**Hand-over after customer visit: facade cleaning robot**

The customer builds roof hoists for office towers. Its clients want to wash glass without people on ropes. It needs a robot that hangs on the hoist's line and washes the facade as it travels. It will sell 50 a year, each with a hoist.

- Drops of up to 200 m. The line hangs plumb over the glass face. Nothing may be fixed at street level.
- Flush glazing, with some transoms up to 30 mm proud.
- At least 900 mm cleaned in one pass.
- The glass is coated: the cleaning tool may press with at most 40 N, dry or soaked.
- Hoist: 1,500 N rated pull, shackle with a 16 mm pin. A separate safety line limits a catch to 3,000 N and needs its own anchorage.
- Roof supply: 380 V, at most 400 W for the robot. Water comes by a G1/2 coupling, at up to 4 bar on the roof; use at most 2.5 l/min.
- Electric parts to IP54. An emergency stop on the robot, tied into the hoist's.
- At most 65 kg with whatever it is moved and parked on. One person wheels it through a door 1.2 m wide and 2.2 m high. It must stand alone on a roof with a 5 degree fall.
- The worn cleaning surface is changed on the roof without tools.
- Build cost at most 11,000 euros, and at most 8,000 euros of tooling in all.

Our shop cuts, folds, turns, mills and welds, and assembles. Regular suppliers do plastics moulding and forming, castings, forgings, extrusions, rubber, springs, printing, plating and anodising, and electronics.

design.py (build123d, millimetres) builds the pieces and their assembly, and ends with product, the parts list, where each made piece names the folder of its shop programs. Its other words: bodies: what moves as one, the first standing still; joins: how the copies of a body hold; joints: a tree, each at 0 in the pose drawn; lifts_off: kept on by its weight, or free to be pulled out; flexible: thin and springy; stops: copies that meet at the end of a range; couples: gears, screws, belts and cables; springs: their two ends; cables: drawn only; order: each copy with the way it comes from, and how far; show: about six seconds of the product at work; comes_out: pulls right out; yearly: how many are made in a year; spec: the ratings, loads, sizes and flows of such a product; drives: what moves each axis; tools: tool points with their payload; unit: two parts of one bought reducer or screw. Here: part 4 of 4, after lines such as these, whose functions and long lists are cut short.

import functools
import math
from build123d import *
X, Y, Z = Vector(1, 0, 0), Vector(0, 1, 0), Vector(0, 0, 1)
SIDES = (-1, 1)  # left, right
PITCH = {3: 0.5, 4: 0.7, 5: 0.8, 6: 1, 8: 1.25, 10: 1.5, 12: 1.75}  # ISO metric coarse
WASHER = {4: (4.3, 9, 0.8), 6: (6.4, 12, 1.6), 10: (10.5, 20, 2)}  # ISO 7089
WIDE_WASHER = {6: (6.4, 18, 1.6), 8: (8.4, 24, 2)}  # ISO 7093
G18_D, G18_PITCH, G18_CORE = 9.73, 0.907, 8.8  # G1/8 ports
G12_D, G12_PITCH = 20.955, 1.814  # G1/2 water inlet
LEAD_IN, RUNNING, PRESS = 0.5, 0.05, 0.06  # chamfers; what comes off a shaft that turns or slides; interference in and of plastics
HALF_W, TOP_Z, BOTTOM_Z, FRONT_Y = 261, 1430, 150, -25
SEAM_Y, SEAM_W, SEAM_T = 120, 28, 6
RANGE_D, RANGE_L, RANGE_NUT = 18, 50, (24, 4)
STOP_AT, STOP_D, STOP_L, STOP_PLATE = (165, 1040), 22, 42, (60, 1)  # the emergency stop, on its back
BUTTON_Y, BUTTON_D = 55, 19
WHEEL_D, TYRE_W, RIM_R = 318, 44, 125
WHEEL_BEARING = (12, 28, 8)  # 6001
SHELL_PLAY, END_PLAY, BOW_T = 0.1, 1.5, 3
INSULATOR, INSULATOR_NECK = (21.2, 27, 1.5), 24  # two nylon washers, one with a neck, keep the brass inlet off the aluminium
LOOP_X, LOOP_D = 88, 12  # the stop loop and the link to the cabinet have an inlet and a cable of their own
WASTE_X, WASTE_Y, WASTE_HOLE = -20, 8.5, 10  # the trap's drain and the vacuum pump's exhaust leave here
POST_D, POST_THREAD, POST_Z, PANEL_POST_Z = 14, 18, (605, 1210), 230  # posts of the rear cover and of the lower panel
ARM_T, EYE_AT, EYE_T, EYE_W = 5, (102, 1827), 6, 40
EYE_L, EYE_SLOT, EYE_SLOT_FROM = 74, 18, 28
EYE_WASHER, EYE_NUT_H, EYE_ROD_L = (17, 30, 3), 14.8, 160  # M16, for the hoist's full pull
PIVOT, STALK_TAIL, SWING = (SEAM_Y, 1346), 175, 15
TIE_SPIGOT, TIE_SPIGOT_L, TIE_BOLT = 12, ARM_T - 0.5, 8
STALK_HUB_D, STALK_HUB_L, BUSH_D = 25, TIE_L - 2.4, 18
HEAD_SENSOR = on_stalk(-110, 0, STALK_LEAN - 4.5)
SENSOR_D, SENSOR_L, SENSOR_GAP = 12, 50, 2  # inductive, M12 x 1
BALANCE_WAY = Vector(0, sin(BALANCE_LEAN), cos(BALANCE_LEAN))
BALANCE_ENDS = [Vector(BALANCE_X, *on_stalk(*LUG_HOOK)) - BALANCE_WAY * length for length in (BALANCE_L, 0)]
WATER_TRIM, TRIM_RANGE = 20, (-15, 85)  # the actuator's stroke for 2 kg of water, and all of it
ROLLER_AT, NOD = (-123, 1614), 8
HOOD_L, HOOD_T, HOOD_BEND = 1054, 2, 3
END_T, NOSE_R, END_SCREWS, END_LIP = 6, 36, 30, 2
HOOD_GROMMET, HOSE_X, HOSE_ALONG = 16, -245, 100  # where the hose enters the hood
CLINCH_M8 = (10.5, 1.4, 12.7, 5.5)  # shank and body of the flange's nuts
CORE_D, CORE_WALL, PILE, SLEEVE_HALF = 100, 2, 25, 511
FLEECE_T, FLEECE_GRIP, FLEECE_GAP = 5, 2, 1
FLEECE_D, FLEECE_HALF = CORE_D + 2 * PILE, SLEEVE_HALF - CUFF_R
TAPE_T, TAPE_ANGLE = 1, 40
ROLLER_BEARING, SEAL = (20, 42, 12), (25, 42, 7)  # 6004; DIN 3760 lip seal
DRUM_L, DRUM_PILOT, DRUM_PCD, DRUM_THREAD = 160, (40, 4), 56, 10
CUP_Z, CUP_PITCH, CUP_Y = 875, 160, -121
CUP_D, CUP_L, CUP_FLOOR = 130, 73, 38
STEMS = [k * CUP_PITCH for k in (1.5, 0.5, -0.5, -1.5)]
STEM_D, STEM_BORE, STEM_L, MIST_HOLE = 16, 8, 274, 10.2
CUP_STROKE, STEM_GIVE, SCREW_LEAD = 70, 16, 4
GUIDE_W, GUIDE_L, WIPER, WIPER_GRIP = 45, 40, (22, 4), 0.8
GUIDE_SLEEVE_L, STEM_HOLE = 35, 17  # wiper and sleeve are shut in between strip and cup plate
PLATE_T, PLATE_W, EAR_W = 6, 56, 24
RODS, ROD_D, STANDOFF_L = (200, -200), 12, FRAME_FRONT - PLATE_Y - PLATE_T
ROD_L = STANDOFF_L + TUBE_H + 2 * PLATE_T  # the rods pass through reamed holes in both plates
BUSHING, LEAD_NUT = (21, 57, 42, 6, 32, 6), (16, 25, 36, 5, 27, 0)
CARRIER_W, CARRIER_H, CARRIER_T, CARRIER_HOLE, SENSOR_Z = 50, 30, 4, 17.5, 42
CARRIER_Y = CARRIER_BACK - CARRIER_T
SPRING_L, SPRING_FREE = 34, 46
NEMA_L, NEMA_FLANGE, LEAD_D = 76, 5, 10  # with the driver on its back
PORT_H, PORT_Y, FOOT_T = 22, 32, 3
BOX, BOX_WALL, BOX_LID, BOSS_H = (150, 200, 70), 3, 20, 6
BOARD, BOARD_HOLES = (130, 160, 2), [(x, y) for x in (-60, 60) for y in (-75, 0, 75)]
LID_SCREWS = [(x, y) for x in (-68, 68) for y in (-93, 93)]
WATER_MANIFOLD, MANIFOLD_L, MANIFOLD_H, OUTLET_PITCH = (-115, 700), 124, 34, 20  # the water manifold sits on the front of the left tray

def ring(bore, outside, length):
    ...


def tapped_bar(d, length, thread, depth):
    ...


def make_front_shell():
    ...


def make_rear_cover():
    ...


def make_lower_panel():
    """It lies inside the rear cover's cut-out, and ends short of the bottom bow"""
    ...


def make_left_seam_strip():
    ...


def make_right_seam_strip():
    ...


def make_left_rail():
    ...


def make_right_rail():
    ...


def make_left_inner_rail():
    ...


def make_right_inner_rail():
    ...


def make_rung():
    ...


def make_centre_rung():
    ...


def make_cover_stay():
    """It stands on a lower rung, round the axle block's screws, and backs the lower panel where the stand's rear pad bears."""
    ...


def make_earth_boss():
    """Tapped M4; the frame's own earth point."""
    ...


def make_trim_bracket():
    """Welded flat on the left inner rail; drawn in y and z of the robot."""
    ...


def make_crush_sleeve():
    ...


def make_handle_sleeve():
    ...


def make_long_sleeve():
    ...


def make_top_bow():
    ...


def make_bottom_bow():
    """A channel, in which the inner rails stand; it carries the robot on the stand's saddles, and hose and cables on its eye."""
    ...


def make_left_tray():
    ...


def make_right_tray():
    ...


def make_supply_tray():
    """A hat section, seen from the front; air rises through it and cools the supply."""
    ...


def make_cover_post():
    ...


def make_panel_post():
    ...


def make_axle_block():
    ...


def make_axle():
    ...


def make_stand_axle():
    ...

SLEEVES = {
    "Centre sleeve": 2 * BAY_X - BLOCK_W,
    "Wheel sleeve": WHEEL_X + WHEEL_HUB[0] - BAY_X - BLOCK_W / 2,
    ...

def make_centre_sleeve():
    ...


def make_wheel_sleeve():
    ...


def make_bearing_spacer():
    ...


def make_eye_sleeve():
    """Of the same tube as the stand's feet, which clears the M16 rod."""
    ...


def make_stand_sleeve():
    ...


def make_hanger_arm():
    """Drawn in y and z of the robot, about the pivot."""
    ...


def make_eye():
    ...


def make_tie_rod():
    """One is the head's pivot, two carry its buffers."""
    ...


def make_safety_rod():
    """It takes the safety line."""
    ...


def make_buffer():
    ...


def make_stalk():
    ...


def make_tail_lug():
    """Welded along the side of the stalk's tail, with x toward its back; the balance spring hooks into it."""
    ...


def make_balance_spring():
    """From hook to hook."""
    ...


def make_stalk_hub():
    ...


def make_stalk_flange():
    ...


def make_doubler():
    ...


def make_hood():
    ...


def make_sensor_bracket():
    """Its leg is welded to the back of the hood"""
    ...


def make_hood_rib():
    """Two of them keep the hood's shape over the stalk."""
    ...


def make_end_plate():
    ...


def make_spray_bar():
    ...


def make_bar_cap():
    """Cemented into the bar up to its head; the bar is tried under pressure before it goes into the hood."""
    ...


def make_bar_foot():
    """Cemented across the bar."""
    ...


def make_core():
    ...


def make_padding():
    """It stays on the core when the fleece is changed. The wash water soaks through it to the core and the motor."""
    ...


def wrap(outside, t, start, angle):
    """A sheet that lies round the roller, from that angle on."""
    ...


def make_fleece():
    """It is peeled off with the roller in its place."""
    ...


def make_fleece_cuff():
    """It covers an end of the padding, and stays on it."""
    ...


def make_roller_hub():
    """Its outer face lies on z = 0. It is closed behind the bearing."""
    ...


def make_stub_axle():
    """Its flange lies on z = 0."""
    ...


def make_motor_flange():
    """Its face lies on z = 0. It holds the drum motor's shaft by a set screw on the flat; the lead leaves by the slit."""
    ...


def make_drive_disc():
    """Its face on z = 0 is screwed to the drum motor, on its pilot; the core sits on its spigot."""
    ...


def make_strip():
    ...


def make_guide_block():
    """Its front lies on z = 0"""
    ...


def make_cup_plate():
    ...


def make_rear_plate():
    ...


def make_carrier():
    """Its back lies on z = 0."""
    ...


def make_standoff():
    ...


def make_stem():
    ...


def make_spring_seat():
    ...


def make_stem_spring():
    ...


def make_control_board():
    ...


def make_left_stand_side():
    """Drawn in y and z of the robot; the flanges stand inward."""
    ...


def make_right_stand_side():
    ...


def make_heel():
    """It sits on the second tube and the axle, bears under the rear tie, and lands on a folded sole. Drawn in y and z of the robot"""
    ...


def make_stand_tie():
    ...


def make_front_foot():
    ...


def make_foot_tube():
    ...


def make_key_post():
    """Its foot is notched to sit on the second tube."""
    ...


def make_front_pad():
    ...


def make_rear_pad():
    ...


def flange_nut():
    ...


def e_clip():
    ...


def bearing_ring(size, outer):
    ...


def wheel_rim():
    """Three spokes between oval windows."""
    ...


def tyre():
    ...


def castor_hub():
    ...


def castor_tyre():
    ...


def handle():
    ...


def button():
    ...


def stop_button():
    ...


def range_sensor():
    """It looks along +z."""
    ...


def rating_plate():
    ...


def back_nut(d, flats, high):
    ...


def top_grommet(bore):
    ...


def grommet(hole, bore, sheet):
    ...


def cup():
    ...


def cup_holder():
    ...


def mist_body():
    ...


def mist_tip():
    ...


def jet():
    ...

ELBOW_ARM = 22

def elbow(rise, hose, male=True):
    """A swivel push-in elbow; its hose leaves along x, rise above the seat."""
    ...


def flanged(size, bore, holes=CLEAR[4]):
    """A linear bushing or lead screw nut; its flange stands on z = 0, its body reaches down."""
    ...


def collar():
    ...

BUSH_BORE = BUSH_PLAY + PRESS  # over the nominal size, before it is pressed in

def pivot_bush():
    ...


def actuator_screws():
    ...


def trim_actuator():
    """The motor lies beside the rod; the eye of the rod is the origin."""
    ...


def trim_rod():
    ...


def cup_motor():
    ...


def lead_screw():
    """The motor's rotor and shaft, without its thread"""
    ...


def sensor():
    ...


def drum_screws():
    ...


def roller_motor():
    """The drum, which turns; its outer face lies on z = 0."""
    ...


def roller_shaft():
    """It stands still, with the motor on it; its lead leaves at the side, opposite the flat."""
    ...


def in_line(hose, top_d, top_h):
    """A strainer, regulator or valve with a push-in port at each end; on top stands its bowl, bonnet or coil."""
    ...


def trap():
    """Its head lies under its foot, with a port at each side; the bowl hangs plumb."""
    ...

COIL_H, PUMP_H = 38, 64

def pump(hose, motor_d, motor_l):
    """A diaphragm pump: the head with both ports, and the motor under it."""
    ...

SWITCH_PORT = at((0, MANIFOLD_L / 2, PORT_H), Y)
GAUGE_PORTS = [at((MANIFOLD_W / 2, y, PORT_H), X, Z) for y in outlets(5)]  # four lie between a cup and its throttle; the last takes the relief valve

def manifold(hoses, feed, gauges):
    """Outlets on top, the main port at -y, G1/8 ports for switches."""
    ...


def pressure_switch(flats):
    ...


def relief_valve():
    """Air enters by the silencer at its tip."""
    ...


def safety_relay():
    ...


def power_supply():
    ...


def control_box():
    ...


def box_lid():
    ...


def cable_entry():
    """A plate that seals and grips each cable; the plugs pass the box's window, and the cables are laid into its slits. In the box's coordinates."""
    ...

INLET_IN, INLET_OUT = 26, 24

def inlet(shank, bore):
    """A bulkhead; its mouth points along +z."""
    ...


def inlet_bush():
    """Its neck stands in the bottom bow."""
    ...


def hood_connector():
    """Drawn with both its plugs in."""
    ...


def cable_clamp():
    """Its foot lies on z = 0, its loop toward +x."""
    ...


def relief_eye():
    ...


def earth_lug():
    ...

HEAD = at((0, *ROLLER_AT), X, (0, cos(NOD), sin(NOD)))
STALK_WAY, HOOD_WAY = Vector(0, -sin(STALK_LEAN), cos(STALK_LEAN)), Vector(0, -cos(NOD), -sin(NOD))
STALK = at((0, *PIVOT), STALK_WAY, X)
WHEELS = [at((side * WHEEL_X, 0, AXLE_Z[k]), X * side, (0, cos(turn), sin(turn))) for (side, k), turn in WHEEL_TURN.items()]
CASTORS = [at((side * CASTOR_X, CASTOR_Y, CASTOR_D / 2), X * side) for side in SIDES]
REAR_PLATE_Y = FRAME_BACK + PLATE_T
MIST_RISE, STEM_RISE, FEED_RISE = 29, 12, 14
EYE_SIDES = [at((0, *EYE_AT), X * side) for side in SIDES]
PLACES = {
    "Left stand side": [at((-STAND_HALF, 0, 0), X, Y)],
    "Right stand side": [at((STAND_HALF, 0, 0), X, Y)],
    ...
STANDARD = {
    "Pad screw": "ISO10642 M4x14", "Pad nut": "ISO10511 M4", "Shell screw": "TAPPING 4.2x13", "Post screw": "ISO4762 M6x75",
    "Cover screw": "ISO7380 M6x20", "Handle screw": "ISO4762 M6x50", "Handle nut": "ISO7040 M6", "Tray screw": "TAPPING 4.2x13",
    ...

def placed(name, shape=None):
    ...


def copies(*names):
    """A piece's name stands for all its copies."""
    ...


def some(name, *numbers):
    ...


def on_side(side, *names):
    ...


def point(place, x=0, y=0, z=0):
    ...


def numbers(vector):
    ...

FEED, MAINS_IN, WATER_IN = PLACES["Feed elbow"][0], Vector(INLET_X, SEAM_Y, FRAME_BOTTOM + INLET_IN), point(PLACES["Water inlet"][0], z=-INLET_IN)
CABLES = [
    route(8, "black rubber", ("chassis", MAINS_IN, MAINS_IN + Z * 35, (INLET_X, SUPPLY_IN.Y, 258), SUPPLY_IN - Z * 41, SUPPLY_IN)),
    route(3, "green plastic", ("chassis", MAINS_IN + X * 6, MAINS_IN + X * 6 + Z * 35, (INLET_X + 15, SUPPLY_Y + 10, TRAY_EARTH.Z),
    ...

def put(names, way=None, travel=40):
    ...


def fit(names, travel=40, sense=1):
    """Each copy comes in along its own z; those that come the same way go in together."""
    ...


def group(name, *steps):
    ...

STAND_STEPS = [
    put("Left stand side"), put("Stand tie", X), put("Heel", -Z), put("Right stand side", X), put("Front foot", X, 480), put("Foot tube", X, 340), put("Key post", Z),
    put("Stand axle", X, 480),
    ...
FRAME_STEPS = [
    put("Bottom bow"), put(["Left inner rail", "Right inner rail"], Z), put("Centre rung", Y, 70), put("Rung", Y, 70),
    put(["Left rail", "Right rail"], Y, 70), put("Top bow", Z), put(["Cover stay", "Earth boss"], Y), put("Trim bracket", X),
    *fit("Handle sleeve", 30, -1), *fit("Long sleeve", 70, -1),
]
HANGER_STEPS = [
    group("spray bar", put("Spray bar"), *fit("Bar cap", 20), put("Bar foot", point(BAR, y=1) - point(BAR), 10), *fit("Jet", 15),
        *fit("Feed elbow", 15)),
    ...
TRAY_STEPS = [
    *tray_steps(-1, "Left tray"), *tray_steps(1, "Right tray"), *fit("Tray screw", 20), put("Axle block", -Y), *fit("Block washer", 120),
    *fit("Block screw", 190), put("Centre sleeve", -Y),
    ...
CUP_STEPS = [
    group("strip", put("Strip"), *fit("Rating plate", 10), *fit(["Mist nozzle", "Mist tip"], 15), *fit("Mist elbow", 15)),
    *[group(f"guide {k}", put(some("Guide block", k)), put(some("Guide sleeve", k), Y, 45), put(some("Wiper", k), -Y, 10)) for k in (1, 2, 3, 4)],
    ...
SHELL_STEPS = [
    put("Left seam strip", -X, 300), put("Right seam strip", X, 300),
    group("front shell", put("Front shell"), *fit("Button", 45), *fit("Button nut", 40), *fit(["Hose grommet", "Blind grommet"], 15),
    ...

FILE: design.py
ROLLER_STEPS = [
    group("idle end", put("Roller hub"), put(["Roller bearing inner", "Roller bearing outer"], -X), put("Lip seal", -X), put("Stub axle", -X)),
    group("driven end", put(["Roller motor", "Roller motor shaft"]), put("Drive disc", -X, 10), *fit("Disc screw", 30), put("Motor flange", X, 20)),
    group("fleece", put("Fleece"), put("Hook tape", -X, 1060)),
    group("roller", put("Core"), put("@idle end", -X), put("@driven end", X), *fit("Core screw", 15), put("Padding", -X, 1060),
        put("@fleece", -X, 1060), *fit("Fleece cuff")),
    put("@roller", HOOD_WAY, 170), *fit("End screw", 20), *fit("Flange set screw", 25),
]
CLOSING_STEPS = [
    *fit("Box lid"), *fit("Lid screw"),
    group("rear cover", put("Rear cover"), *fit("Stop plate", 10), *fit("Stop button", 50), *fit("Stop button nut", 45)),
    put("@rear cover", Y, 220), *fit(some("Cover washer", 1, 2, 3, 4), 10), *fit(some("Cover screw", 1, 2, 3, 4), 25),
]


# ---------------------------------------------------------------- the product


def made(material, finish, *names):
    return {name: {"folder": name.lower().replace(" ", "_"), "material": material, "finish": finish} for name in names}


def bought(name, finish, material, grams, *threads):
    return {"bought": name, "finish": finish, "material": material, "grams": grams, **({"threads": list(threads)} if threads else {})}


def thread(male, d, pitch, start, end):
    return {"male": male, "d": d, "pitch": pitch, "from": list(start), "to": list(end)}


def g18(length):
    return thread(True, G18_D, G18_PITCH, (0, 0, 0), (0, 0, -length))


def pairs(first, second, how):
    return [[a, b, how] for a, b in zip(copies(*first), copies(*second), strict=True)]


def each(names, other, how):
    return [[copy, other, how] for copy in copies(*names)]


def hinge(name, on, moves, place, **more):
    return {"name": name, "type": "hinge", "on": on, "moves": moves, "at": numbers(place.position), "axis": numbers(X), **more}


WHEEL_NAMES = ["lower left wheel", "upper left wheel", "lower right wheel", "upper right wheel"]
INNER_RAILS = copies("Left inner rail", "Right inner rail")
CASTOR_NAMES = ["left stand wheel", "right stand wheel"]
BODIES = {
    "stand": copies("Left stand side", "Right stand side", "Front foot", "Stand tie", "Heel", "Foot tube", "Key post", "Stand axle", "Stand sleeve", "Front pad",
        "Rear pad", "Pad screw", "Pad nut", *some("Axle washer", 5, 6), *some("Axle nut", 5, 6)),
    **{name: some("Stand wheel", k) + some("Stand tyre", k) for k, name in enumerate(CASTOR_NAMES, 1)},
    **{name: some("Wheel", k) + some("Tyre", k) + some("Wheel bearing outer", 2 * k - 1, 2 * k) for k, name in enumerate(WHEEL_NAMES, 1)},
    "head": copies("Stalk", "Stalk hub", "Tail lug", "Pivot bush", "Stalk flange", "Doubler", "Flange screw", "Flange nut", "Hood", "Hood rib",
        "End plate", "End screw", "Dowel", "Spray bar", "Bar cap", "Jet", "Feed elbow", "Hood grommet", "Hood connector", "Connector nut", "Stub axle",
        "Roller bearing inner", "Motor flange", "Flange set screw", "Roller motor shaft", "Bar foot", "Bar screw", "Bar washer", "Bar nut",
        "Sensor bracket", *some("Range sensor", 1, 2), *some("Range sensor nut", 1, 2)),
    "roller": copies("Core", "Padding", "Fleece", "Hook tape", "Fleece cuff", "Core screw", "Roller hub", "Lip seal", "Roller bearing outer",
        "Roller motor", "Drive disc", "Disc screw"),
    "trim rod": copies("Trim rod"),
    "carrier": copies("Carrier", "Carrier nut", "Linear bushing", "Lead nut", "Carrier screw", "Stem spring"),
    "lead screw": copies("Lead screw"),
    "eye": copies("Eye"),
    **{f"stem {k}": [f"{name}-{k}" for name in ("Stem", "Spring seat", "Stem elbow", "Cup holder", "Cup")] + some("Stem clip", 2 * k - 1, 2 * k)
        for k in (1, 2, 3, 4)},
}
BODIES["chassis"] = [copy for copy in copies(*PLACES) if not any(copy in body for body in BODIES.values())]

ANODISED = "#c4c7ca anodised"
WHEEL_UNIT, CASTOR_UNIT = "wheelchair wheel 12.5 x 1.75 inch, three spokes, polyurethane tyre", "plain bore wheel 110 x 30, polyurethane tread"
CUP_UNIT = "bellows suction cup 125, latex, with a low-friction coated lip, G1/8 holder and sealing ring"
MIST_UNIT = "bulkhead mist nozzle M10x1, 0.1 l/min"
RANGE_UNIT = "ultrasonic sensor M18x1, 24 V, 0.1 to 1 m, NPN break contact, IP67, with nut"
ROLLER_UNIT = "oil-filled drum motor 100 x 160, brushless 24 V 150 W, planetary 15:1, with driver limited to 8 A, Hall sensors and thermal cut-out, IP69K"
CUP_DRIVE = "NEMA 23 closed-loop stepper 24 V 1.5 A 1.2 N m with built-in driver, Tr10x4 lead screw and nut, IP65"
TRIM_UNIT = "linear actuator 24 V 10 W, 250 N, 100 mm stroke, self-locking, with position controller, IP65"
BUTTON_UNIT = "stainless push button 19 mm, IP67, 24 V, with nut"
STOP_UNIT = "emergency stop button 22 mm, 40 mm mushroom, turn to release, two positive-break contacts, 24 V, IP67, with nut"
TRAVEL = 600  # The line is 200 m long; drawn is the first of it, which clears the stand
ON_WALL = -8  # the head's swing with the wheels on flat glass
CUPS_ON_WALL = 25  # the carrier's place then: the bellows are folded by 10 of their 26, so that they pull and the wheels bear


def at_height(height):
    """The wheels roll on the wall."""
    return {"travel": height, **dict.fromkeys(WHEEL_NAMES, round(360 * height / (math.pi * WHEEL_D)))}


def stems(give):
    return {f"stem {k}": give for k in (1, 2, 3, 4)}


product = {
    "name": "Facade cleaning robot",
    "yearly": 50,
    "pieces": {
        **made("ASA", "white plastic", "Front shell", "Rear cover", "Lower panel"),
        **made("rubber EPDM", "black rubber", "Left seam strip", "Right seam strip", "Buffer"),
        # The frame is anodised after welding, and so is all aluminium that lies wet on brass, on large stainless pieces or under the padding.
        **made("aluminium 6061-T6", ANODISED, "Left rail", "Right rail", "Left inner rail", "Right inner rail", "Rung", "Centre rung", "Cover stay",
            "Earth boss", "Crush sleeve", "Axle block", "Core", "Motor flange", "Drive disc", "Guide block", "Cup plate", "Rear plate", "Carrier"),
        **made("aluminium 5052-H32", ANODISED, "Top bow", "Bottom bow", "Trim bracket", "Left tray", "Right tray"),
        **made("aluminium 6061-T6", "aluminium", "Handle sleeve", "Long sleeve", "Cover post", "Panel post", "Stalk", "Stalk hub", "Tail lug",
            "Stalk flange", "End plate", "Standoff"),
        **made("aluminium 5052-H32", "aluminium", "Supply tray", "Hood", "Hood rib", "Sensor bracket", "Doubler"),
        **made("PVC", "light grey plastic", "Spray bar", "Bar cap", "Bar foot"),
        **made("stainless steel 304", "stainless steel", "Front foot", "Left stand side", "Right stand side", "Stand tie", "Heel", "Foot tube", "Key post",
            "Stand axle", "Axle", *SLEEVES, "Hanger arm", "Eye", "Tie rod", "Safety rod", "Strip", "Stem", "Stem spring", "Balance spring"),
        **made("stainless steel 303", "stainless steel", "Stub axle"),
        **made("aluminium 6061-T6", "#1c1c1c anodised", "Roller hub"),
        **made("acetal (POM)", "white plastic", "Front pad", "Rear pad", "Spring seat"),
        **made("foam", "#e6dccb foam", "Padding"),
        **made("felt", "#e6dccb felt", "Fleece", "Fleece cuff"),
        **made("FR4", "green", "Control board"),
        **{name: {"bought": size, "finish": "stainless steel"} for name, size in STANDARD.items()},
        "Eye washer": bought("ribbed lock washer M16, 17 x 30 x 3", "stainless steel", "stainless steel 316", 11),
        "Hanger washer": bought("large washer ISO 7093 M8", "stainless steel", "stainless steel 304", 6),
        "Rod washer": bought("large washer ISO 7093 M6", "stainless steel", "stainless steel 304", 3),
        "Flange nut": bought("self-clinching nut M8", "stainless steel", "stainless steel 304", 4,
            thread(False, 8, PITCH[8], (0, 0, -CLINCH_M8[1]), (0, 0, CLINCH_M8[3]))),
        "Hook tape": {**bought("hook-and-loop tape 50 mm, sew-on", "white fabric", "fabric", 20), "flexible": True},
        "Stem clip": {"bought": "DIN6799 12", "finish": "stainless steel"},
        **{f"Wheel bearing {half}": {"bought": "BEARING 6001"} for half in ("inner", "outer")},
        **{f"Roller bearing {half}": {"bought": "BEARING 6004"} for half in ("inner", "outer")},
        "Wheel": bought(WHEEL_UNIT, "black plastic", "PA6-GF30", 420),
        "Tyre": bought(WHEEL_UNIT, "#8e908c plastic", "TPU", 480),
        "Stand wheel": bought(CASTOR_UNIT, "black plastic", "PA6", 90),
        "Stand tyre": bought(CASTOR_UNIT, "#2f6fb5 plastic", "TPU", 90),
        "Handle": bought("bow handle, 140 between screws", "black plastic", "PA6-GF30", 60),
        "Button": bought(BUTTON_UNIT, "stainless steel", "stainless steel 304", 18, thread(True, BUTTON_D, 1, (0, 0, 0), (0, 0, -26))),
        "Button nut": bought(BUTTON_UNIT, "stainless steel", "stainless steel 304", 3, thread(False, BUTTON_D, 1, (0, 0, 0), (0, 0, 3))),
        "Stop button": bought(STOP_UNIT, "red plastic", "PA6-GF30 V0", 50, thread(True, STOP_D, 1, (0, 0, 0), (0, 0, -STOP_L))),
        "Stop button nut": bought(STOP_UNIT, "black plastic", "PA6-GF30 V0", 3, thread(False, STOP_D, 1, (0, 0, 0), (0, 0, 5))),
        "Range sensor": bought(RANGE_UNIT, "black plastic", "PBT-GF30", 30, thread(True, RANGE_D, 1, (0, 0, 0), (0, 0, 8 - RANGE_L))),
        "Range sensor nut": bought(RANGE_UNIT, "black plastic", "PBT-GF30", 2, thread(False, RANGE_D, 1, (0, 0, 0), (0, 0, RANGE_NUT[1]))),
        "Rating plate": bought("self-adhesive rating plate 52 x 114, anodised", "#d9dad6 anodised", "aluminium 1050-H14", 8),
        "Stop plate": bought("backing plate 60 mm for an emergency stop", "yellow plastic", "PC", 3),
        "Hose grommet": bought("snap-in sleeve grommet 14, for 8 mm tube", "black rubber", "rubber EPDM", 4),
        "Blind grommet": bought("snap-in blind grommet 14", "black rubber", "rubber EPDM", 5),
        "Hood grommet": bought("snap-in grommet 16 x 12", "black rubber", "rubber EPDM", 1),
        "Waste grommet": bought("snap-in grommet 10 x 6", "black rubber", "rubber EPDM", 0.6),
        "Cable clamp": bought("rubber-lined cable clamp DIN 3016, for 7 mm", "stainless steel", "stainless steel 304", 3),
        "Hood connector": bought("panel feed-through connector M16, six poles 12 A, IP67, with both plugs and two sensor branches", "black plastic",
            "PA6-GF30 V0", 40, thread(True, HOOD_GROMMET, 1.5, (0, 0, 0), (0, 0, -13))),
        "Relief eye": bought("eye bolt DIN 580 M8", "stainless steel", "stainless steel 316", 55, thread(True, 8, PITCH[8], (0, 0, 0), (0, 0, -13))),
        "Cup": bought(CUP_UNIT, "#d2ab80 rubber", "rubber NR", 200),
        "Cup holder": bought(CUP_UNIT, "#77797b paint", "aluminium 6061-T6", 150, g18(8)),
        "Mist nozzle": bought(MIST_UNIT, "brass", "brass CW617N", 22, thread(True, 10, 1, (0, 0, 0), (0, 0, -9))),
        "Mist tip": bought(MIST_UNIT, "white plastic", "acetal (POM)", 1),
        "Mist elbow": bought("swivel push-in elbow, M10x1 female with face seal, 6 mm tube", "black plastic", "PBT-GF30", 14,
            thread(False, 10, 1, (0, 0, 0), (0, 0, 10))),
        "Stem elbow": bought("swivel push-in elbow, G1/8 with sealing ring, 6 mm tube", "black plastic", "PBT-GF30", 11, g18(6)),
        "Feed elbow": bought("swivel push-in elbow, G1/8 with sealing ring, 8 mm tube", "black plastic", "PBT-GF30", 12, g18(6)),
        "Jet": bought("flat fan nozzle G1/8 with sealing ring, 0.2 l/min", "white plastic", "acetal (POM)", 3, g18(6)),
        "Pivot bush": bought("flanged acetal plain bearing 16 x 18 x 17, bore 16.1 when pressed in", "dark grey plastic", "acetal (POM)", 2),
        "Guide sleeve": bought("acetal plain bearing 16 x 18 x 35, bore 16.1 when pressed in", "dark grey plastic", "acetal (POM)", 3),
        "Wiper": bought("rod wiper seal 16 x 22 x 4", "black rubber", "rubber NBR", 1),
        "Lip seal": bought("shaft seal 25 x 42 x 7, DIN 3760", "black rubber", "rubber NBR", 12),
        "Guide rod": bought("hardened stainless shaft 12 h6 x 144, ends tapped M6", "stainless steel", "stainless steel 420", 118,
            thread(False, 6, 1, (0, 0, 0), (0, 0, POST_THREAD)), thread(False, 6, 1, (0, 0, ROD_L), (0, 0, ROD_L - POST_THREAD))),
        "Collar": bought("push-on stop washer for a 12 mm shaft, 22 x 2.5, NBR 90 Shore A", "black rubber", "rubber NBR", 0.9),
        "Linear bushing": bought("long flanged linear ball bushing with pilot LMFP12LUU, stainless", "stainless steel", "stainless steel 420", 110),
        "Cup motor": bought(CUP_DRIVE, "black paint", "steel", 680),
        "Lead screw": bought(CUP_DRIVE, "stainless steel", "stainless steel 304", 230),
        "Lead nut": bought(CUP_DRIVE, "brass", "phosphor bronze", 55),
        "Sensor": bought("inductive sensor M12x1, 24 V, NPN, 4 mm range on all metals, IP67", "nickel", "brass C360", 25,
            thread(True, SENSOR_D, 1, (0, 0, 0), (0, 0, SENSOR_L))),
        "Roller motor": bought(ROLLER_UNIT, "aluminium", "aluminium 6061-T6", 950,
            *[thread(False, 5, PITCH[5], spot, (*spot[:2], DRUM_L - DRUM_THREAD)) for spot in drum_screws()]),
        "Roller motor shaft": bought(ROLLER_UNIT, "stainless steel", "stainless steel 303", 1500),
        "Trim actuator": bought(TRIM_UNIT, "aluminium", "aluminium 6063-T6", 250,
            *[thread(False, 4, PITCH[4], point(place), point(place, z=-8)) for place in actuator_screws()]),
        "Trim rod": bought(TRIM_UNIT, "stainless steel", "stainless steel 303", 50),
        "Strainer": bought("in-line water strainer, 100 mesh, 25 bar", "dark grey plastic", "PA6-GF30", 90),
        "Regulator": bought("water pressure regulator, 25 bar to 2 bar", "brass", "brass CW617N", 190),
        "Water valve": bought("solenoid valve 24 V 7 W, normally closed, IP65", "black plastic", "PA6-GF30", 140),
        "Water pump": bought("diaphragm water pump 24 V 48 W, 3 l/min, 6 bar, IP65", "black paint", "steel", 620),
        "Water manifold": bought("push-in manifold, six outlets", "blue plastic", "PBT-GF30", 90,
            thread(False, G18_D, G18_PITCH, (0, MANIFOLD_L / 2, PORT_H), (0, MANIFOLD_L / 2 - 10, PORT_H))),
        "Water switch": bought("water pressure switch G1/8, 1 bar, 24 V, IP65", "brass", "brass CW617N", 45, g18(7)),
        "Vacuum pump": bought("diaphragm vacuum pump for wet air, brushless 24 V 30 W, 32 l/min, -70 kPa, IP65", "black paint", "steel", 560),
        "Relief valve": bought("vacuum relief valve G1/8 with silencer, set to -5 kPa, 40 l/min", "brass", "brass CW617N", 25, g18(7)),
        "Trap": bought("vacuum filter with water trap, 60 ml, and a drain valve that opens without vacuum", "light grey plastic", "PC", 80),
        "Vent valve": bought("solenoid vent valve 24 V 7 W, normally open, IP65", "black plastic", "PA6-GF30", 130),
        "Vacuum manifold": bought("push-in manifold, five outlets, four with a throttle of 1.6 mm and a gauge port on the cup's side of it",
            "blue plastic", "PBT-GF30", 110, *[thread(False, G18_D, G18_PITCH, point(place), point(place, z=-10)) for place in GAUGE_PORTS]),
        "Vacuum switch": bought("vacuum switch G1/8, -3 kPa, 24 V, IP65", "brass", "brass CW617N", 30, g18(7)),
        "Safety relay": bought("two-channel safety relay 24 V, force-guided contacts 20 A, inputs fed from outside, loop terminals, in a case IP65",
            "yellow plastic", "PC V0", 350),
        "Power supply": bought("potted power supply 380 V to 24 V 480 W, IP65, 0 V earthed, with input fuse and plug-in leads", "aluminium",
            "aluminium 6063-T6", 2800),
        "Control box": bought("polycarbonate enclosure 200 x 150 x 90, IP66", "light grey plastic", "PC V0", 290,
            *[thread(False, 3, PITCH[3], (x, y, BOX_WALL + BOSS_H), (x, y, BOX_WALL - 1)) for x, y in BOARD_HOLES],
                              *[thread(False, 4, PITCH[4], (x, y, BOX[2]), (x, y, BOX[2] - 12)) for x, y in LID_SCREWS]),
        "Box lid": bought("clear lid with gasket for enclosure 200 x 150", "clear", "PC V0", 150),
        "Cable entry": bought("snap-in split cable entry plate for plugged leads, with strain relief, 24 ways, IP65", "grey plastic", "TPE", 30),
        "Water inlet": bought("bulkhead water coupling G1/2 to 8 mm tube, 25 bar", "brass", "brass CW617N", 85,
            thread(True, G12_D, G12_PITCH, (0, 0, INLET_OUT), (0, 0, -INLET_IN))),
        "Inlet bush": bought("insulating shoulder washer for G1/2, nylon", "white plastic", "PA6", 1),
        "Inlet washer": bought("insulating washer for G1/2, nylon", "white plastic", "PA6", 0.5),
        "Water inlet nut": bought("back nut G1/2", "brass", "brass CW617N", 12, thread(False, G12_D, G12_PITCH, (0, 0, 0), (0, 0, 6))),
        "Mains inlet": bought("panel connector M20, 400 V 10 A, two poles and earth, IP67, with potted leads", "black plastic", "PA6-GF30 V0", 35,
            thread(True, 20, 1.5, (0, 0, 0), (0, 0, -INLET_IN))),
        "Loop inlet": bought("panel connector M12, twelve poles, 24 V, IP67, with potted leads", "black plastic", "PA6-GF30 V0", 15,
            thread(True, LOOP_D, 1, (0, 0, 0), (0, 0, -INLET_IN))),
        "Earth washer": bought("toothed lock washer M4", "stainless steel", "stainless spring steel 301", 0.3),
        "Earth lug": bought("ring terminal M4, 1.5 mm2", "tin", "copper", 1),
    },
    "bodies": BODIES,
    "joins": [
        # TIG welds of the stand, the frame, the stalk and the hood
        *[join for side in ("Left stand side-1", "Right stand side-1") for join in each(["Stand tie", "Front foot", "Foot tube", "Stand axle"], side, "weld")],
        ["Key post-1", "Foot tube-1", "weld"], *each(["Foot tube-1", "Stand axle", "Stand tie-2"], "Heel-1", "weld"),
        *[join for side, rail, inner in zip(SIDES, copies("Left rail", "Right rail"), INNER_RAILS)
            for join in (*each([*on_side(side, "Rung", "Top bow"), "Bottom bow"], rail, "weld"),
            *each([*on_side(side, "Rung", "Top bow", "Trim bracket", "Earth boss"), "Bottom bow", "Centre rung"], inner, "weld"))],
        *pairs(["Cover stay"], some("Rung", 1, 4), "weld"),
        *each(["Stalk hub", "Tail lug", "Stalk flange"], "Stalk-1", "weld"), *each(["End plate", "Hood rib", "Sensor bracket"], "Hood-1", "weld"),
        *each(["Bar cap", "Bar foot"], "Spray bar-1", "glue"),  # PVC solvent cement
        ["Rating plate-1", "Strip-1", "glue"],
        # Epoxy holds the sleeves in the welded frame until their bolts are in; retaining compound holds the dowels and the roller bearing's inner ring.
        *pairs(["Long sleeve"], some("Rung", 1, 1, 3, 3, 4, 4, 6, 6) + 3 * sorted(2 * INNER_RAILS) + INNER_RAILS, "glue"),
        *pairs(["Roller bearing inner"], ["Stub axle"], "glue"), *pairs(["Dowel"], some("End plate", 1, 1, 2, 2), "glue"),
        # The centre sleeves are tacked to their blocks until the axles are in.
        *pairs(["Centre sleeve"], some("Axle block", 1, 2), "glue"),
        *pairs(["Crush sleeve"], sorted(2 * INNER_RAILS), "glue"),
        *pairs(["Handle sleeve"], some("Left rail", 1, 1) + some("Right rail", 1, 1), "glue"),
        ["Left seam strip-1", "Left rail-1", "glue"], ["Right seam strip-1", "Right rail-1", "glue"],
            *pairs(["Buffer"], some("Tie rod", 2, 3), "glue"),
        *each(on_side(-1, "Clinch nut"), "Left tray-1", "press"), *each(on_side(1, "Clinch nut"), "Right tray-1", "press"),
        *pairs(["Wheel bearing outer"], some("Wheel", 1, 1, 2, 2, 3, 3, 4, 4), "press"), *pairs(["Roller bearing outer"], ["Roller hub"], "press"),
            *pairs(["Lip seal"], ["Roller hub"], "press"),
        *each(["Supply tray nut"], "Supply tray-1", "press"), *each(["Carrier nut"], "Carrier-1", "press"), *each(["Flange nut"], "Hood-1", "press"),
        ["Padding-1", "Core-1", "press"], ["Fleece-1", "Padding-1", "press"], ["Hook tape-1", "Fleece-1", "sew"],
        *each(["Fleece cuff"], "Padding-1", "glue"),
        *each(["Pivot bush"], "Stalk hub-1", "press"), *pairs(["Guide sleeve"], ["Guide block"], "press"),
            *pairs(["Wiper"], ["Guide block"], "press"), *pairs(["Collar"], some("Guide rod", 1, 2, 1, 2), "press"),
        ["Cable entry-1", "Control box-1", "snap"], *each(["Waste grommet"], "Bottom bow-1", "snap"),
        *each(["Hose grommet", "Blind grommet"], "Front shell-1", "snap"), *each(["Hood grommet"], "Hood-1", "snap"),
            *pairs(["Stem clip"], some("Stem", 1, 1, 2, 2, 3, 3, 4, 4), "snap"),
    ],
    "joints": [
        # The roof hoist, which is no part of the robot, lifts it out of the stand and moves it along the wall.
        # With the head folded, the cups take hold at the top, where the short line leans the robot on the wall with 35 N or more. It washes going
        # down, the roller behind the cups. At 5 kPa on 88 cm2, less its bellows' spring, each sliding cup pulls with 35 N at any length of line:
        # of the 140 N the roller takes 30 and each axle about 55. A cup that crosses a joint draws 8 l/min through its throttle, and the others
        # hold. Before a proud transom the head folds and the cups go in; past it they are set again, in calm air and with the pump running.
        {"name": "travel", "type": "slide", "on": "stand", "moves": "chassis", "at": [0, SEAM_Y, BOTTOM_Z], "axis": numbers(Z), "range": [0, TRAVEL],
            "comes_out": True, "lifts_off": True},
        # The wall pushes the head back against what the spring leaves of its weight. The roller's front runs down, so that its drag eases it off.
        hinge("head swing", "chassis", "head", STALK, range=[-SWING, 0], holds_by="load"),
        {"name": "head trim", "type": "slide", "on": "chassis", "moves": "trim rod", "at": numbers(BALANCE_ENDS[0]), "axis": numbers(-BALANCE_WAY),
            "range": list(TRIM_RANGE)},
        # The eye works upright, so that the line pulls through its rod and its nuts, tightened to 20 N m, carry no torque of the load.
        # The hook then stands 30 behind the centre of mass, which leans the head to the wall.
        hinge("eye trim", "chassis", "eye", EYE_SIDES[0], holds_by=["Eye-1", "Eye washer-1"]),
        hinge("roller", "head", "roller", HEAD),
        *[hinge(name, "chassis", name, place) for name, place in zip(WHEEL_NAMES, WHEELS)],
        *[hinge(name, "stand", name, place) for name, place in zip(CASTOR_NAMES, CASTORS)],
        {"name": "cups", "type": "slide", "on": "chassis", "moves": "carrier", "at": [0, CARRIER_Y, CUP_Z], "axis": numbers(Y),
            "range": [0, CUP_STROKE]},
        {"name": "lead screw", "type": "hinge", "on": "chassis", "moves": "lead screw", "at": [0, REAR_PLATE_Y, CUP_Z], "axis": numbers(Y)},
        *[{"name": f"stem {k}", "type": "slide", "on": "carrier", "moves": f"stem {k}", "at": [0, CARRIER_Y, CUP_Z + dz], "axis": numbers(Y),
            "range": [0, STEM_GIVE]} for k, dz in enumerate(STEMS, 1)],
    ],
    "stops": [
        {"joint": "travel", "at": 0, "between": ["Left seam strip-1", "Left stand side-1"]},
        {"joint": "head swing", "at": 0, "between": ["Stalk-1", "Buffer-2"]},
        {"joint": "head swing", "at": -SWING, "between": ["Stalk-1", "Buffer-1"]},
        *[{"joint": "head trim", "at": end, "between": ["Trim rod-1", "Trim actuator-1"]} for end in TRIM_RANGE],
        {"joint": "cups", "at": 0, "between": ["Linear bushing-1", "Collar-1"]},
        {"joint": "cups", "at": CUP_STROKE, "between": ["Linear bushing-1", "Collar-3"]},
        *[{"joint": f"stem {k}", "at": 0, "between": [f"Stem clip-{2 * k}", "Carrier-1"]} for k in (1, 2, 3, 4)],
        *[{"joint": f"stem {k}", "at": STEM_GIVE, "between": [f"Spring seat-{k}", "Carrier-1"]} for k in (1, 2, 3, 4)],
    ],
    "couples": [{"follows": "lead screw", "drive": "cups", "ratio": -360 / SCREW_LEAD, "between": ["Lead screw-1", "Lead nut-1"], "unit": True}],
    "springs": [
        {"copy": "Balance spring-1", "from": ["trim rod", numbers(BALANCE_ENDS[0])], "to": ["head", numbers(BALANCE_ENDS[1])]},
        *[{"copy": f"Stem spring-{k}", "from": [f"stem {k}", [0, CARRIER_Y - SPRING_L, CUP_Z + dz]], "to": ["carrier", [0, CARRIER_Y, CUP_Z + dz]]}
            for k, dz in enumerate(STEMS, 1)],
    ],
    "drives": [
        {"joint": "roller", "by": ["Roller motor shaft-1", "Roller motor-1"], "rated": 5.5, "peak": 5.5, "speed": 1200},  # 0.48 N m x 15 x 0.8
        {"joint": "cups", "by": ["Cup motor-1", "Lead screw-1"], "rated": 250, "peak": 500, "speed": 40},  # 0.4 N m at speed, on a lead of 4 at 0.4
        {"joint": "head trim", "by": ["Trim actuator-1", "Trim rod-1"], "rated": 250, "peak": 300, "speed": 8},
    ],
    "tools": [{"on": "Fleece-1", "at": [0, ROLLER_AT[0] - CORE_D / 2 - PILE, ROLLER_AT[1]], "payload_kg": 2}],  # the water in the fleece
    "cables": CABLES,
    # The screws of hanger, axle blocks, cup unit and head go in with medium threadlocker.
    "order": [*STAND_STEPS, group("robot", *FRAME_STEPS, *HANGER_STEPS, *TRAY_STEPS, *CUP_STEPS, *SHELL_STEPS, *ROLLER_STEPS),
        put("@robot", Z, TRAVEL), *CLOSING_STEPS],
    "show": [
        {"move": {"cups": CUP_STROKE, "head trim": TRIM_RANGE[1], "head swing": -SWING}, "seconds": 0.9},
        {"move": at_height(TRAVEL), "seconds": 1.2},
        {"move": {"cups": 0, **stems(STEM_GIVE)}, "seconds": 0.7},  # the cups take hold
        {"move": {"cups": CUPS_ON_WALL, **stems(0), "head trim": WATER_TRIM, "head swing": ON_WALL, "roller": 720}, "seconds": 0.7},
        {"move": {**at_height(0.2 * TRAVEL), "roller": 3120}, "seconds": 2, "steady": True},  # it washes going down
        {"move": {**at_height(0), "cups": CUP_STROKE, "head swing": 0, "head trim": 0, "roller": 3600}, "seconds": 0.9},
    ],
    # IP54 is that of the electric parts; the shells only keep spray off, and drain at the bottom
    "spec": {
        "grams": 52000, "volts": 380, "watts": 400, "ip": 54, "size": [HOOD_L + 2 * END_T, None, EYE_AT[1] + EYE_L + EYE_W / 2],
            "mates": [["Water inlet-1", "G1/2"]],
        # the roof hoist, against the drag of hose, cables, wheels, cups and roller
        "work": [{"drive": "travel", "by": "motor", "out": "travel", "travel": TRAVEL, "newtons": 140, "rated": 1500}],
        "loads": [{"joint": "roller", "newton_metres": 5.5}, {"in": "Spray bar-1", "bar": 6}],
        "flows": [
            {"of": "water", "bar": 6, "in": numbers(point(FEED, ELBOW_ARM - 2, 0, FEED_RISE)), "out": numbers(point(PLACES["Jet"][-1], z=13)),
                "bore": 2},
            # The 0.7 bar are a vacuum, the most that the pump can draw
            {"of": "air", "bar": 0.7, "in": numbers(point(PLACES["Cup holder"][0], z=CUP_FLOOR)),
                "out": numbers(point(PLACES["Stem elbow"][0], ELBOW_ARM - 2, 0, STEM_RISE)), "bore": 3},
        ],
    },
}
for name, (x, y), t in (("Hanger arm", (HEAD_SENSOR[0] - PIVOT[0], HEAD_SENSOR[1] - PIVOT[1]), ARM_T), ("Cup plate", (0, SENSOR_Z), PLATE_T),
        ("Rear plate", (0, SENSOR_Z), PLATE_T)):
    product["pieces"][name]["threads"] = [thread(False, SENSOR_D, 1, (x, y, 0), (x, y, t))]

if __name__ == "__main__":
    assembly = Compound(children=[
        *placed("Left stand side", make_left_stand_side()),  # Left stand side
        *placed("Right stand side", make_right_stand_side()),  # Right stand side
        *placed("Stand tie", make_stand_tie()),  # Stand tie
        *placed("Heel", make_heel()),  # Heel
        *placed("Front foot", make_front_foot()),  # Front foot
        *placed("Foot tube", make_foot_tube()),  # Foot tube
        *placed("Key post", make_key_post()),  # Key post
        *placed("Stand axle", make_stand_axle()),  # Stand axle
        *placed("Stand sleeve", make_stand_sleeve()),  # Stand sleeve
        *placed("Stand wheel", castor_hub()),  # Stand wheel
        *placed("Stand tyre", castor_tyre()),  # Stand tyre
        *placed("Front pad", make_front_pad()),  # Front pad
        *placed("Rear pad", make_rear_pad()),  # Rear pad
        *placed("Pad screw"),  # Pad screw
        *placed("Pad nut"),  # Pad nut
        *placed("Left rail", make_left_rail()),  # Left rail
        *placed("Right rail", make_right_rail()),  # Right rail
        *placed("Left inner rail", make_left_inner_rail()),  # Left inner rail
        *placed("Right inner rail", make_right_inner_rail()),  # Right inner rail
        *placed("Rung", make_rung()),  # Rung
        *placed("Centre rung", make_centre_rung()),  # Centre rung
        *placed("Cover stay", make_cover_stay()),  # Cover stay
        *placed("Trim bracket", make_trim_bracket()),  # Trim bracket
        *placed("Earth boss", make_earth_boss()),  # Earth boss
        *placed("Crush sleeve", make_crush_sleeve()),  # Crush sleeve
        *placed("Long sleeve", make_long_sleeve()),  # Long sleeve
        *placed("Top bow", make_top_bow()),  # Top bow
        *placed("Bottom bow", make_bottom_bow()),  # Bottom bow
        *placed("Left seam strip", make_left_seam_strip()),  # Left seam strip
        *placed("Right seam strip", make_right_seam_strip()),  # Right seam strip
        *placed("Front shell", make_front_shell()),  # Front shell
        *placed("Rear cover", make_rear_cover()),  # Rear cover
        *placed("Lower panel", make_lower_panel()),  # Lower panel
        *placed("Stop plate", ring(STOP_D + 0.3, *STOP_PLATE)),  # Stop plate
        *placed("Stop button", stop_button()),  # Stop button
        *placed("Stop button nut", back_nut(STOP_D, 27, 5)),  # Stop button nut
        *placed("Shell screw"),  # Shell screw
        *placed("Cover post", make_cover_post()),  # Cover post
        *placed("Panel post", make_panel_post()),  # Panel post
        *placed("Post washer"),  # Post washer
        *placed("Post screw"),  # Post screw
        *placed("Cover washer"),  # Cover washer
        *placed("Cover screw"),  # Cover screw
        *placed("Handle", handle()),  # Handle
        *placed("Handle screw"),  # Handle screw
        *placed("Handle sleeve", make_handle_sleeve()),  # Handle sleeve
        *placed("Handle washer"),  # Handle washer
        *placed("Handle nut"),  # Handle nut
        *placed("Button", button()),  # Button
        *placed("Button nut", back_nut(BUTTON_D, 22, 3)),  # Button nut
        *placed("Range sensor", range_sensor()),  # Range sensor
        *placed("Range sensor nut", back_nut(RANGE_D, *RANGE_NUT)),  # Range sensor nut
        *placed("Hose grommet", top_grommet(8.4)),  # Hose grommet
        *placed("Blind grommet", top_grommet(0)),  # Blind grommet
        *placed("Left tray", make_left_tray()),  # Left tray
        *placed("Right tray", make_right_tray()),  # Right tray
        *placed("Tray screw"),  # Tray screw
        *placed("Clinch nut"),  # Clinch nut
        *placed("Supply tray", make_supply_tray()),  # Supply tray
        *placed("Supply tray nut"),  # Supply tray nut
        *placed("Supply tray washer"),  # Supply tray washer
        *placed("Supply tray screw"),  # Supply tray screw
        *placed("Supply tray locknut"),  # Supply tray locknut
        *placed("Strainer", in_line(8, 32, 55)),  # Strainer
        *placed("Regulator", in_line(8, 30, 50)),  # Regulator
        *placed("Water valve", in_line(8, 30, COIL_H)),  # Water valve
        *placed("Water pump", pump(8, 58, 100)),  # Water pump
        *placed("Control box", control_box()),  # Control box
        *placed("Vacuum pump", pump(6, 52, 72)),  # Vacuum pump
        *placed("Trap", trap()),  # Trap
        *placed("Vent valve", in_line(6, 30, COIL_H)),  # Vent valve
        *placed("Vacuum manifold", manifold([6] * 5, 6, GAUGE_PORTS)),  # Vacuum manifold
        *placed("Safety relay", safety_relay()),  # Safety relay
        *placed("Power supply", power_supply()),  # Power supply
        *placed("Unit screw"),  # Unit screw
        *placed("Water manifold", manifold([6] * 5 + [8], 8, [SWITCH_PORT])),  # Water manifold
        *placed("Water switch", pressure_switch(22)),  # Water switch
        *placed("Vacuum switch", pressure_switch(17)),  # Vacuum switch
        *placed("Relief valve", relief_valve()),  # Relief valve
        *placed("Earth lug", earth_lug()),  # Earth lug
        *placed("Earth washer", ring(*WASHER[4])),  # Earth washer
        *placed("Earth screw"),  # Earth screw
        *placed("Cable entry", cable_entry()),  # Cable entry
        *placed("Control board", make_control_board()),  # Control board
        *placed("Board screw"),  # Board screw
        *placed("Box lid", box_lid()),  # Box lid
        *placed("Lid screw"),  # Lid screw
        *placed("Inlet bush", inlet_bush()),  # Inlet bush
        *placed("Inlet washer", ring(*INSULATOR)),  # Inlet washer
        *placed("Water inlet", inlet(G12_D, 13)),  # Water inlet
        *placed("Mains inlet", inlet(20, 16)),  # Mains inlet
        *placed("Water inlet nut", back_nut(G12_D, 26, 6)),  # Water inlet nut
        *placed("Mains inlet nut"),  # Mains inlet nut
        *placed("Waste grommet", grommet(WASTE_HOLE, 6.4, BOW_T)),  # Waste grommet
        *placed("Loop inlet", inlet(LOOP_D, 9)),  # Loop inlet
        *placed("Loop inlet nut"),  # Loop inlet nut
        *placed("Relief eye", relief_eye()),  # Relief eye
        *placed("Relief nut"),  # Relief nut
        *placed("Axle block", make_axle_block()),  # Axle block
        *placed("Block washer"),  # Block washer
        *placed("Block screw"),  # Block screw
        *placed("Axle", make_axle()),  # Axle

        *placed("Centre sleeve", make_centre_sleeve()),  # Centre sleeve
        *placed("Wheel sleeve", make_wheel_sleeve()),  # Wheel sleeve
        *placed("Wheel", wheel_rim()),  # Wheel
        *placed("Tyre", tyre()),  # Tyre
        *placed("Wheel bearing inner", bearing_ring(WHEEL_BEARING, False)),  # Wheel bearing inner
        *placed("Wheel bearing outer", bearing_ring(WHEEL_BEARING, True)),  # Wheel bearing outer
        *placed("Bearing spacer", make_bearing_spacer()),  # Bearing spacer
        *placed("Axle washer"),  # Axle washer
        *placed("Axle nut"),  # Axle nut
        *placed("Hanger arm", make_hanger_arm()),  # Hanger arm
        *placed("Tie rod", make_tie_rod()),  # Tie rod
        *placed("Safety rod", make_safety_rod()),  # Safety rod
        *placed("Buffer", make_buffer()),  # Buffer
        *placed("Hanger washer", ring(*WIDE_WASHER[TIE_BOLT])),  # Hanger washer
        *placed("Hanger bolt"),  # Hanger bolt
        *placed("Tie bolt"),  # Tie bolt
        *placed("Cable clamp", cable_clamp()),  # Cable clamp
        *placed("Clamp screw"),  # Clamp screw
        *placed("Clamp nut"),  # Clamp nut
        *placed("Eye", make_eye()),  # Eye
        *placed("Eye washer", ring(*EYE_WASHER)),  # Eye washer
        *placed("Eye nut"),  # Eye nut
        *placed("Eye sleeve", make_eye_sleeve()),  # Eye sleeve
        *placed("Eye locknut"),  # Eye locknut
        *placed("Eye rod"),  # Eye rod
        *placed("Sensor", sensor()),  # Sensor
        *placed("Sensor nut"),  # Sensor nut
        *placed("Stalk", make_stalk()),  # Stalk
        *placed("Stalk hub", make_stalk_hub()),  # Stalk hub
        *placed("Tail lug", make_tail_lug()),  # Tail lug
        *placed("Balance spring", make_balance_spring()),  # Balance spring
        *placed("Trim actuator", trim_actuator()),  # Trim actuator
        *placed("Trim rod", trim_rod()),  # Trim rod
        *placed("Actuator screw"),  # Actuator screw
        *placed("Pivot bush", pivot_bush()),  # Pivot bush
        *placed("Stalk flange", make_stalk_flange()),  # Stalk flange
        *placed("Doubler", make_doubler()),  # Doubler
        *placed("Flange screw"),  # Flange screw
        *placed("Flange nut", flange_nut()),  # Flange nut
        *placed("Hood", make_hood()),  # Hood
        *placed("End plate", make_end_plate()),  # End plate
        *placed("End screw"),  # End screw
        *placed("Dowel"),  # Dowel
        *placed("Hood rib", make_hood_rib()),  # Hood rib
        *placed("Spray bar", make_spray_bar()),  # Spray bar
        *placed("Bar cap", make_bar_cap()),  # Bar cap
        *placed("Bar foot", make_bar_foot()),  # Bar foot
        *placed("Bar screw"),  # Bar screw
        *placed("Bar washer"),  # Bar washer
        *placed("Bar nut"),  # Bar nut
        *placed("Sensor bracket", make_sensor_bracket()),  # Sensor bracket
        *placed("Jet", jet()),  # Jet
        *placed("Feed elbow", elbow(FEED_RISE, 8)),  # Feed elbow
        *placed("Hood grommet", grommet(HOOD_GROMMET, 12, HOOD_T)),  # Hood grommet
        *placed("Hood connector", hood_connector()),  # Hood connector
        *placed("Connector nut"),  # Connector nut
        *placed("Core", make_core()),  # Core
        *placed("Padding", make_padding()),  # Padding
        *placed("Fleece", make_fleece()),  # Fleece
        *placed("Hook tape", wrap(FLEECE_D - 2 * FLEECE_T, TAPE_T, -TAPE_ANGLE / 2, TAPE_ANGLE)),  # Hook tape
        *placed("Fleece cuff", make_fleece_cuff()),  # Fleece cuff
        *placed("Core screw"),  # Core screw
        *placed("Roller hub", make_roller_hub()),  # Roller hub
        *placed("Lip seal", ring(*SEAL)),  # Lip seal
        *placed("Roller bearing inner", bearing_ring(ROLLER_BEARING, False)),  # Roller bearing inner
        *placed("Roller bearing outer", bearing_ring(ROLLER_BEARING, True)),  # Roller bearing outer
        *placed("Stub axle", make_stub_axle()),  # Stub axle
        *placed("Motor flange", make_motor_flange()),  # Motor flange
        *placed("Flange set screw"),  # Flange set screw
        *placed("Roller motor", roller_motor()),  # Roller motor
        *placed("Roller motor shaft", roller_shaft()),  # Roller motor shaft
        *placed("Drive disc", make_drive_disc()),  # Drive disc
        *placed("Disc screw"),  # Disc screw
        *placed("Strip", make_strip()),  # Strip
        *placed("Rating plate", rating_plate()),  # Rating plate
        *placed("Strip screw"),  # Strip screw
        *placed("Mist nozzle", mist_body()),  # Mist nozzle
        *placed("Mist tip", mist_tip()),  # Mist tip
        *placed("Mist elbow", elbow(MIST_RISE, 6, male=False)),  # Mist elbow
        *placed("Guide block", make_guide_block()),  # Guide block
        *placed("Wiper", ring(STEM_D - WIPER_GRIP, WIPER[0] + WIPER_GRIP, WIPER[1])),  # Wiper
        *placed("Guide sleeve", ring(STEM_D + BUSH_BORE, BUSH_D + PRESS, GUIDE_SLEEVE_L)),  # Guide sleeve
        *placed("Cup plate", make_cup_plate()),  # Cup plate
        *placed("Rear plate", make_rear_plate()),  # Rear plate
        *placed("Standoff", make_standoff()),  # Standoff
        *placed("Guide rod", tapped_bar(ROD_D - 0.01, ROD_L, 6, POST_THREAD)),  # Guide rod
        *placed("Rod washer", ring(*WIDE_WASHER[6])),  # Rod washer
        *placed("Collar", collar()),  # Collar
        *placed("Plate screw"),  # Plate screw
        *placed("Standoff screw"),  # Standoff screw
        *placed("Carrier", make_carrier()),  # Carrier
        *placed("Carrier nut"),  # Carrier nut
        *placed("Linear bushing", flanged(BUSHING, ROD_D + 0.04)),  # Linear bushing
        *placed("Lead nut", flanged(LEAD_NUT, LEAD_D + 0.2)),  # Lead nut
        *placed("Carrier screw"),  # Carrier screw
        *placed("Cup motor", cup_motor()),  # Cup motor
        *placed("Lead screw", lead_screw()),  # Lead screw
        *placed("Motor screw"),  # Motor screw
        *placed("Stem", make_stem()),  # Stem
        *placed("Stem clip", e_clip()),  # Stem clip
        *placed("Spring seat", make_spring_seat()),  # Spring seat
        *placed("Stem spring", make_stem_spring()),  # Stem spring
        *placed("Stem elbow", elbow(STEM_RISE, 6)),  # Stem elbow
        *placed("Cup holder", cup_holder()),  # Cup holder
        *placed("Cup", cup()),  # Cup
    ])
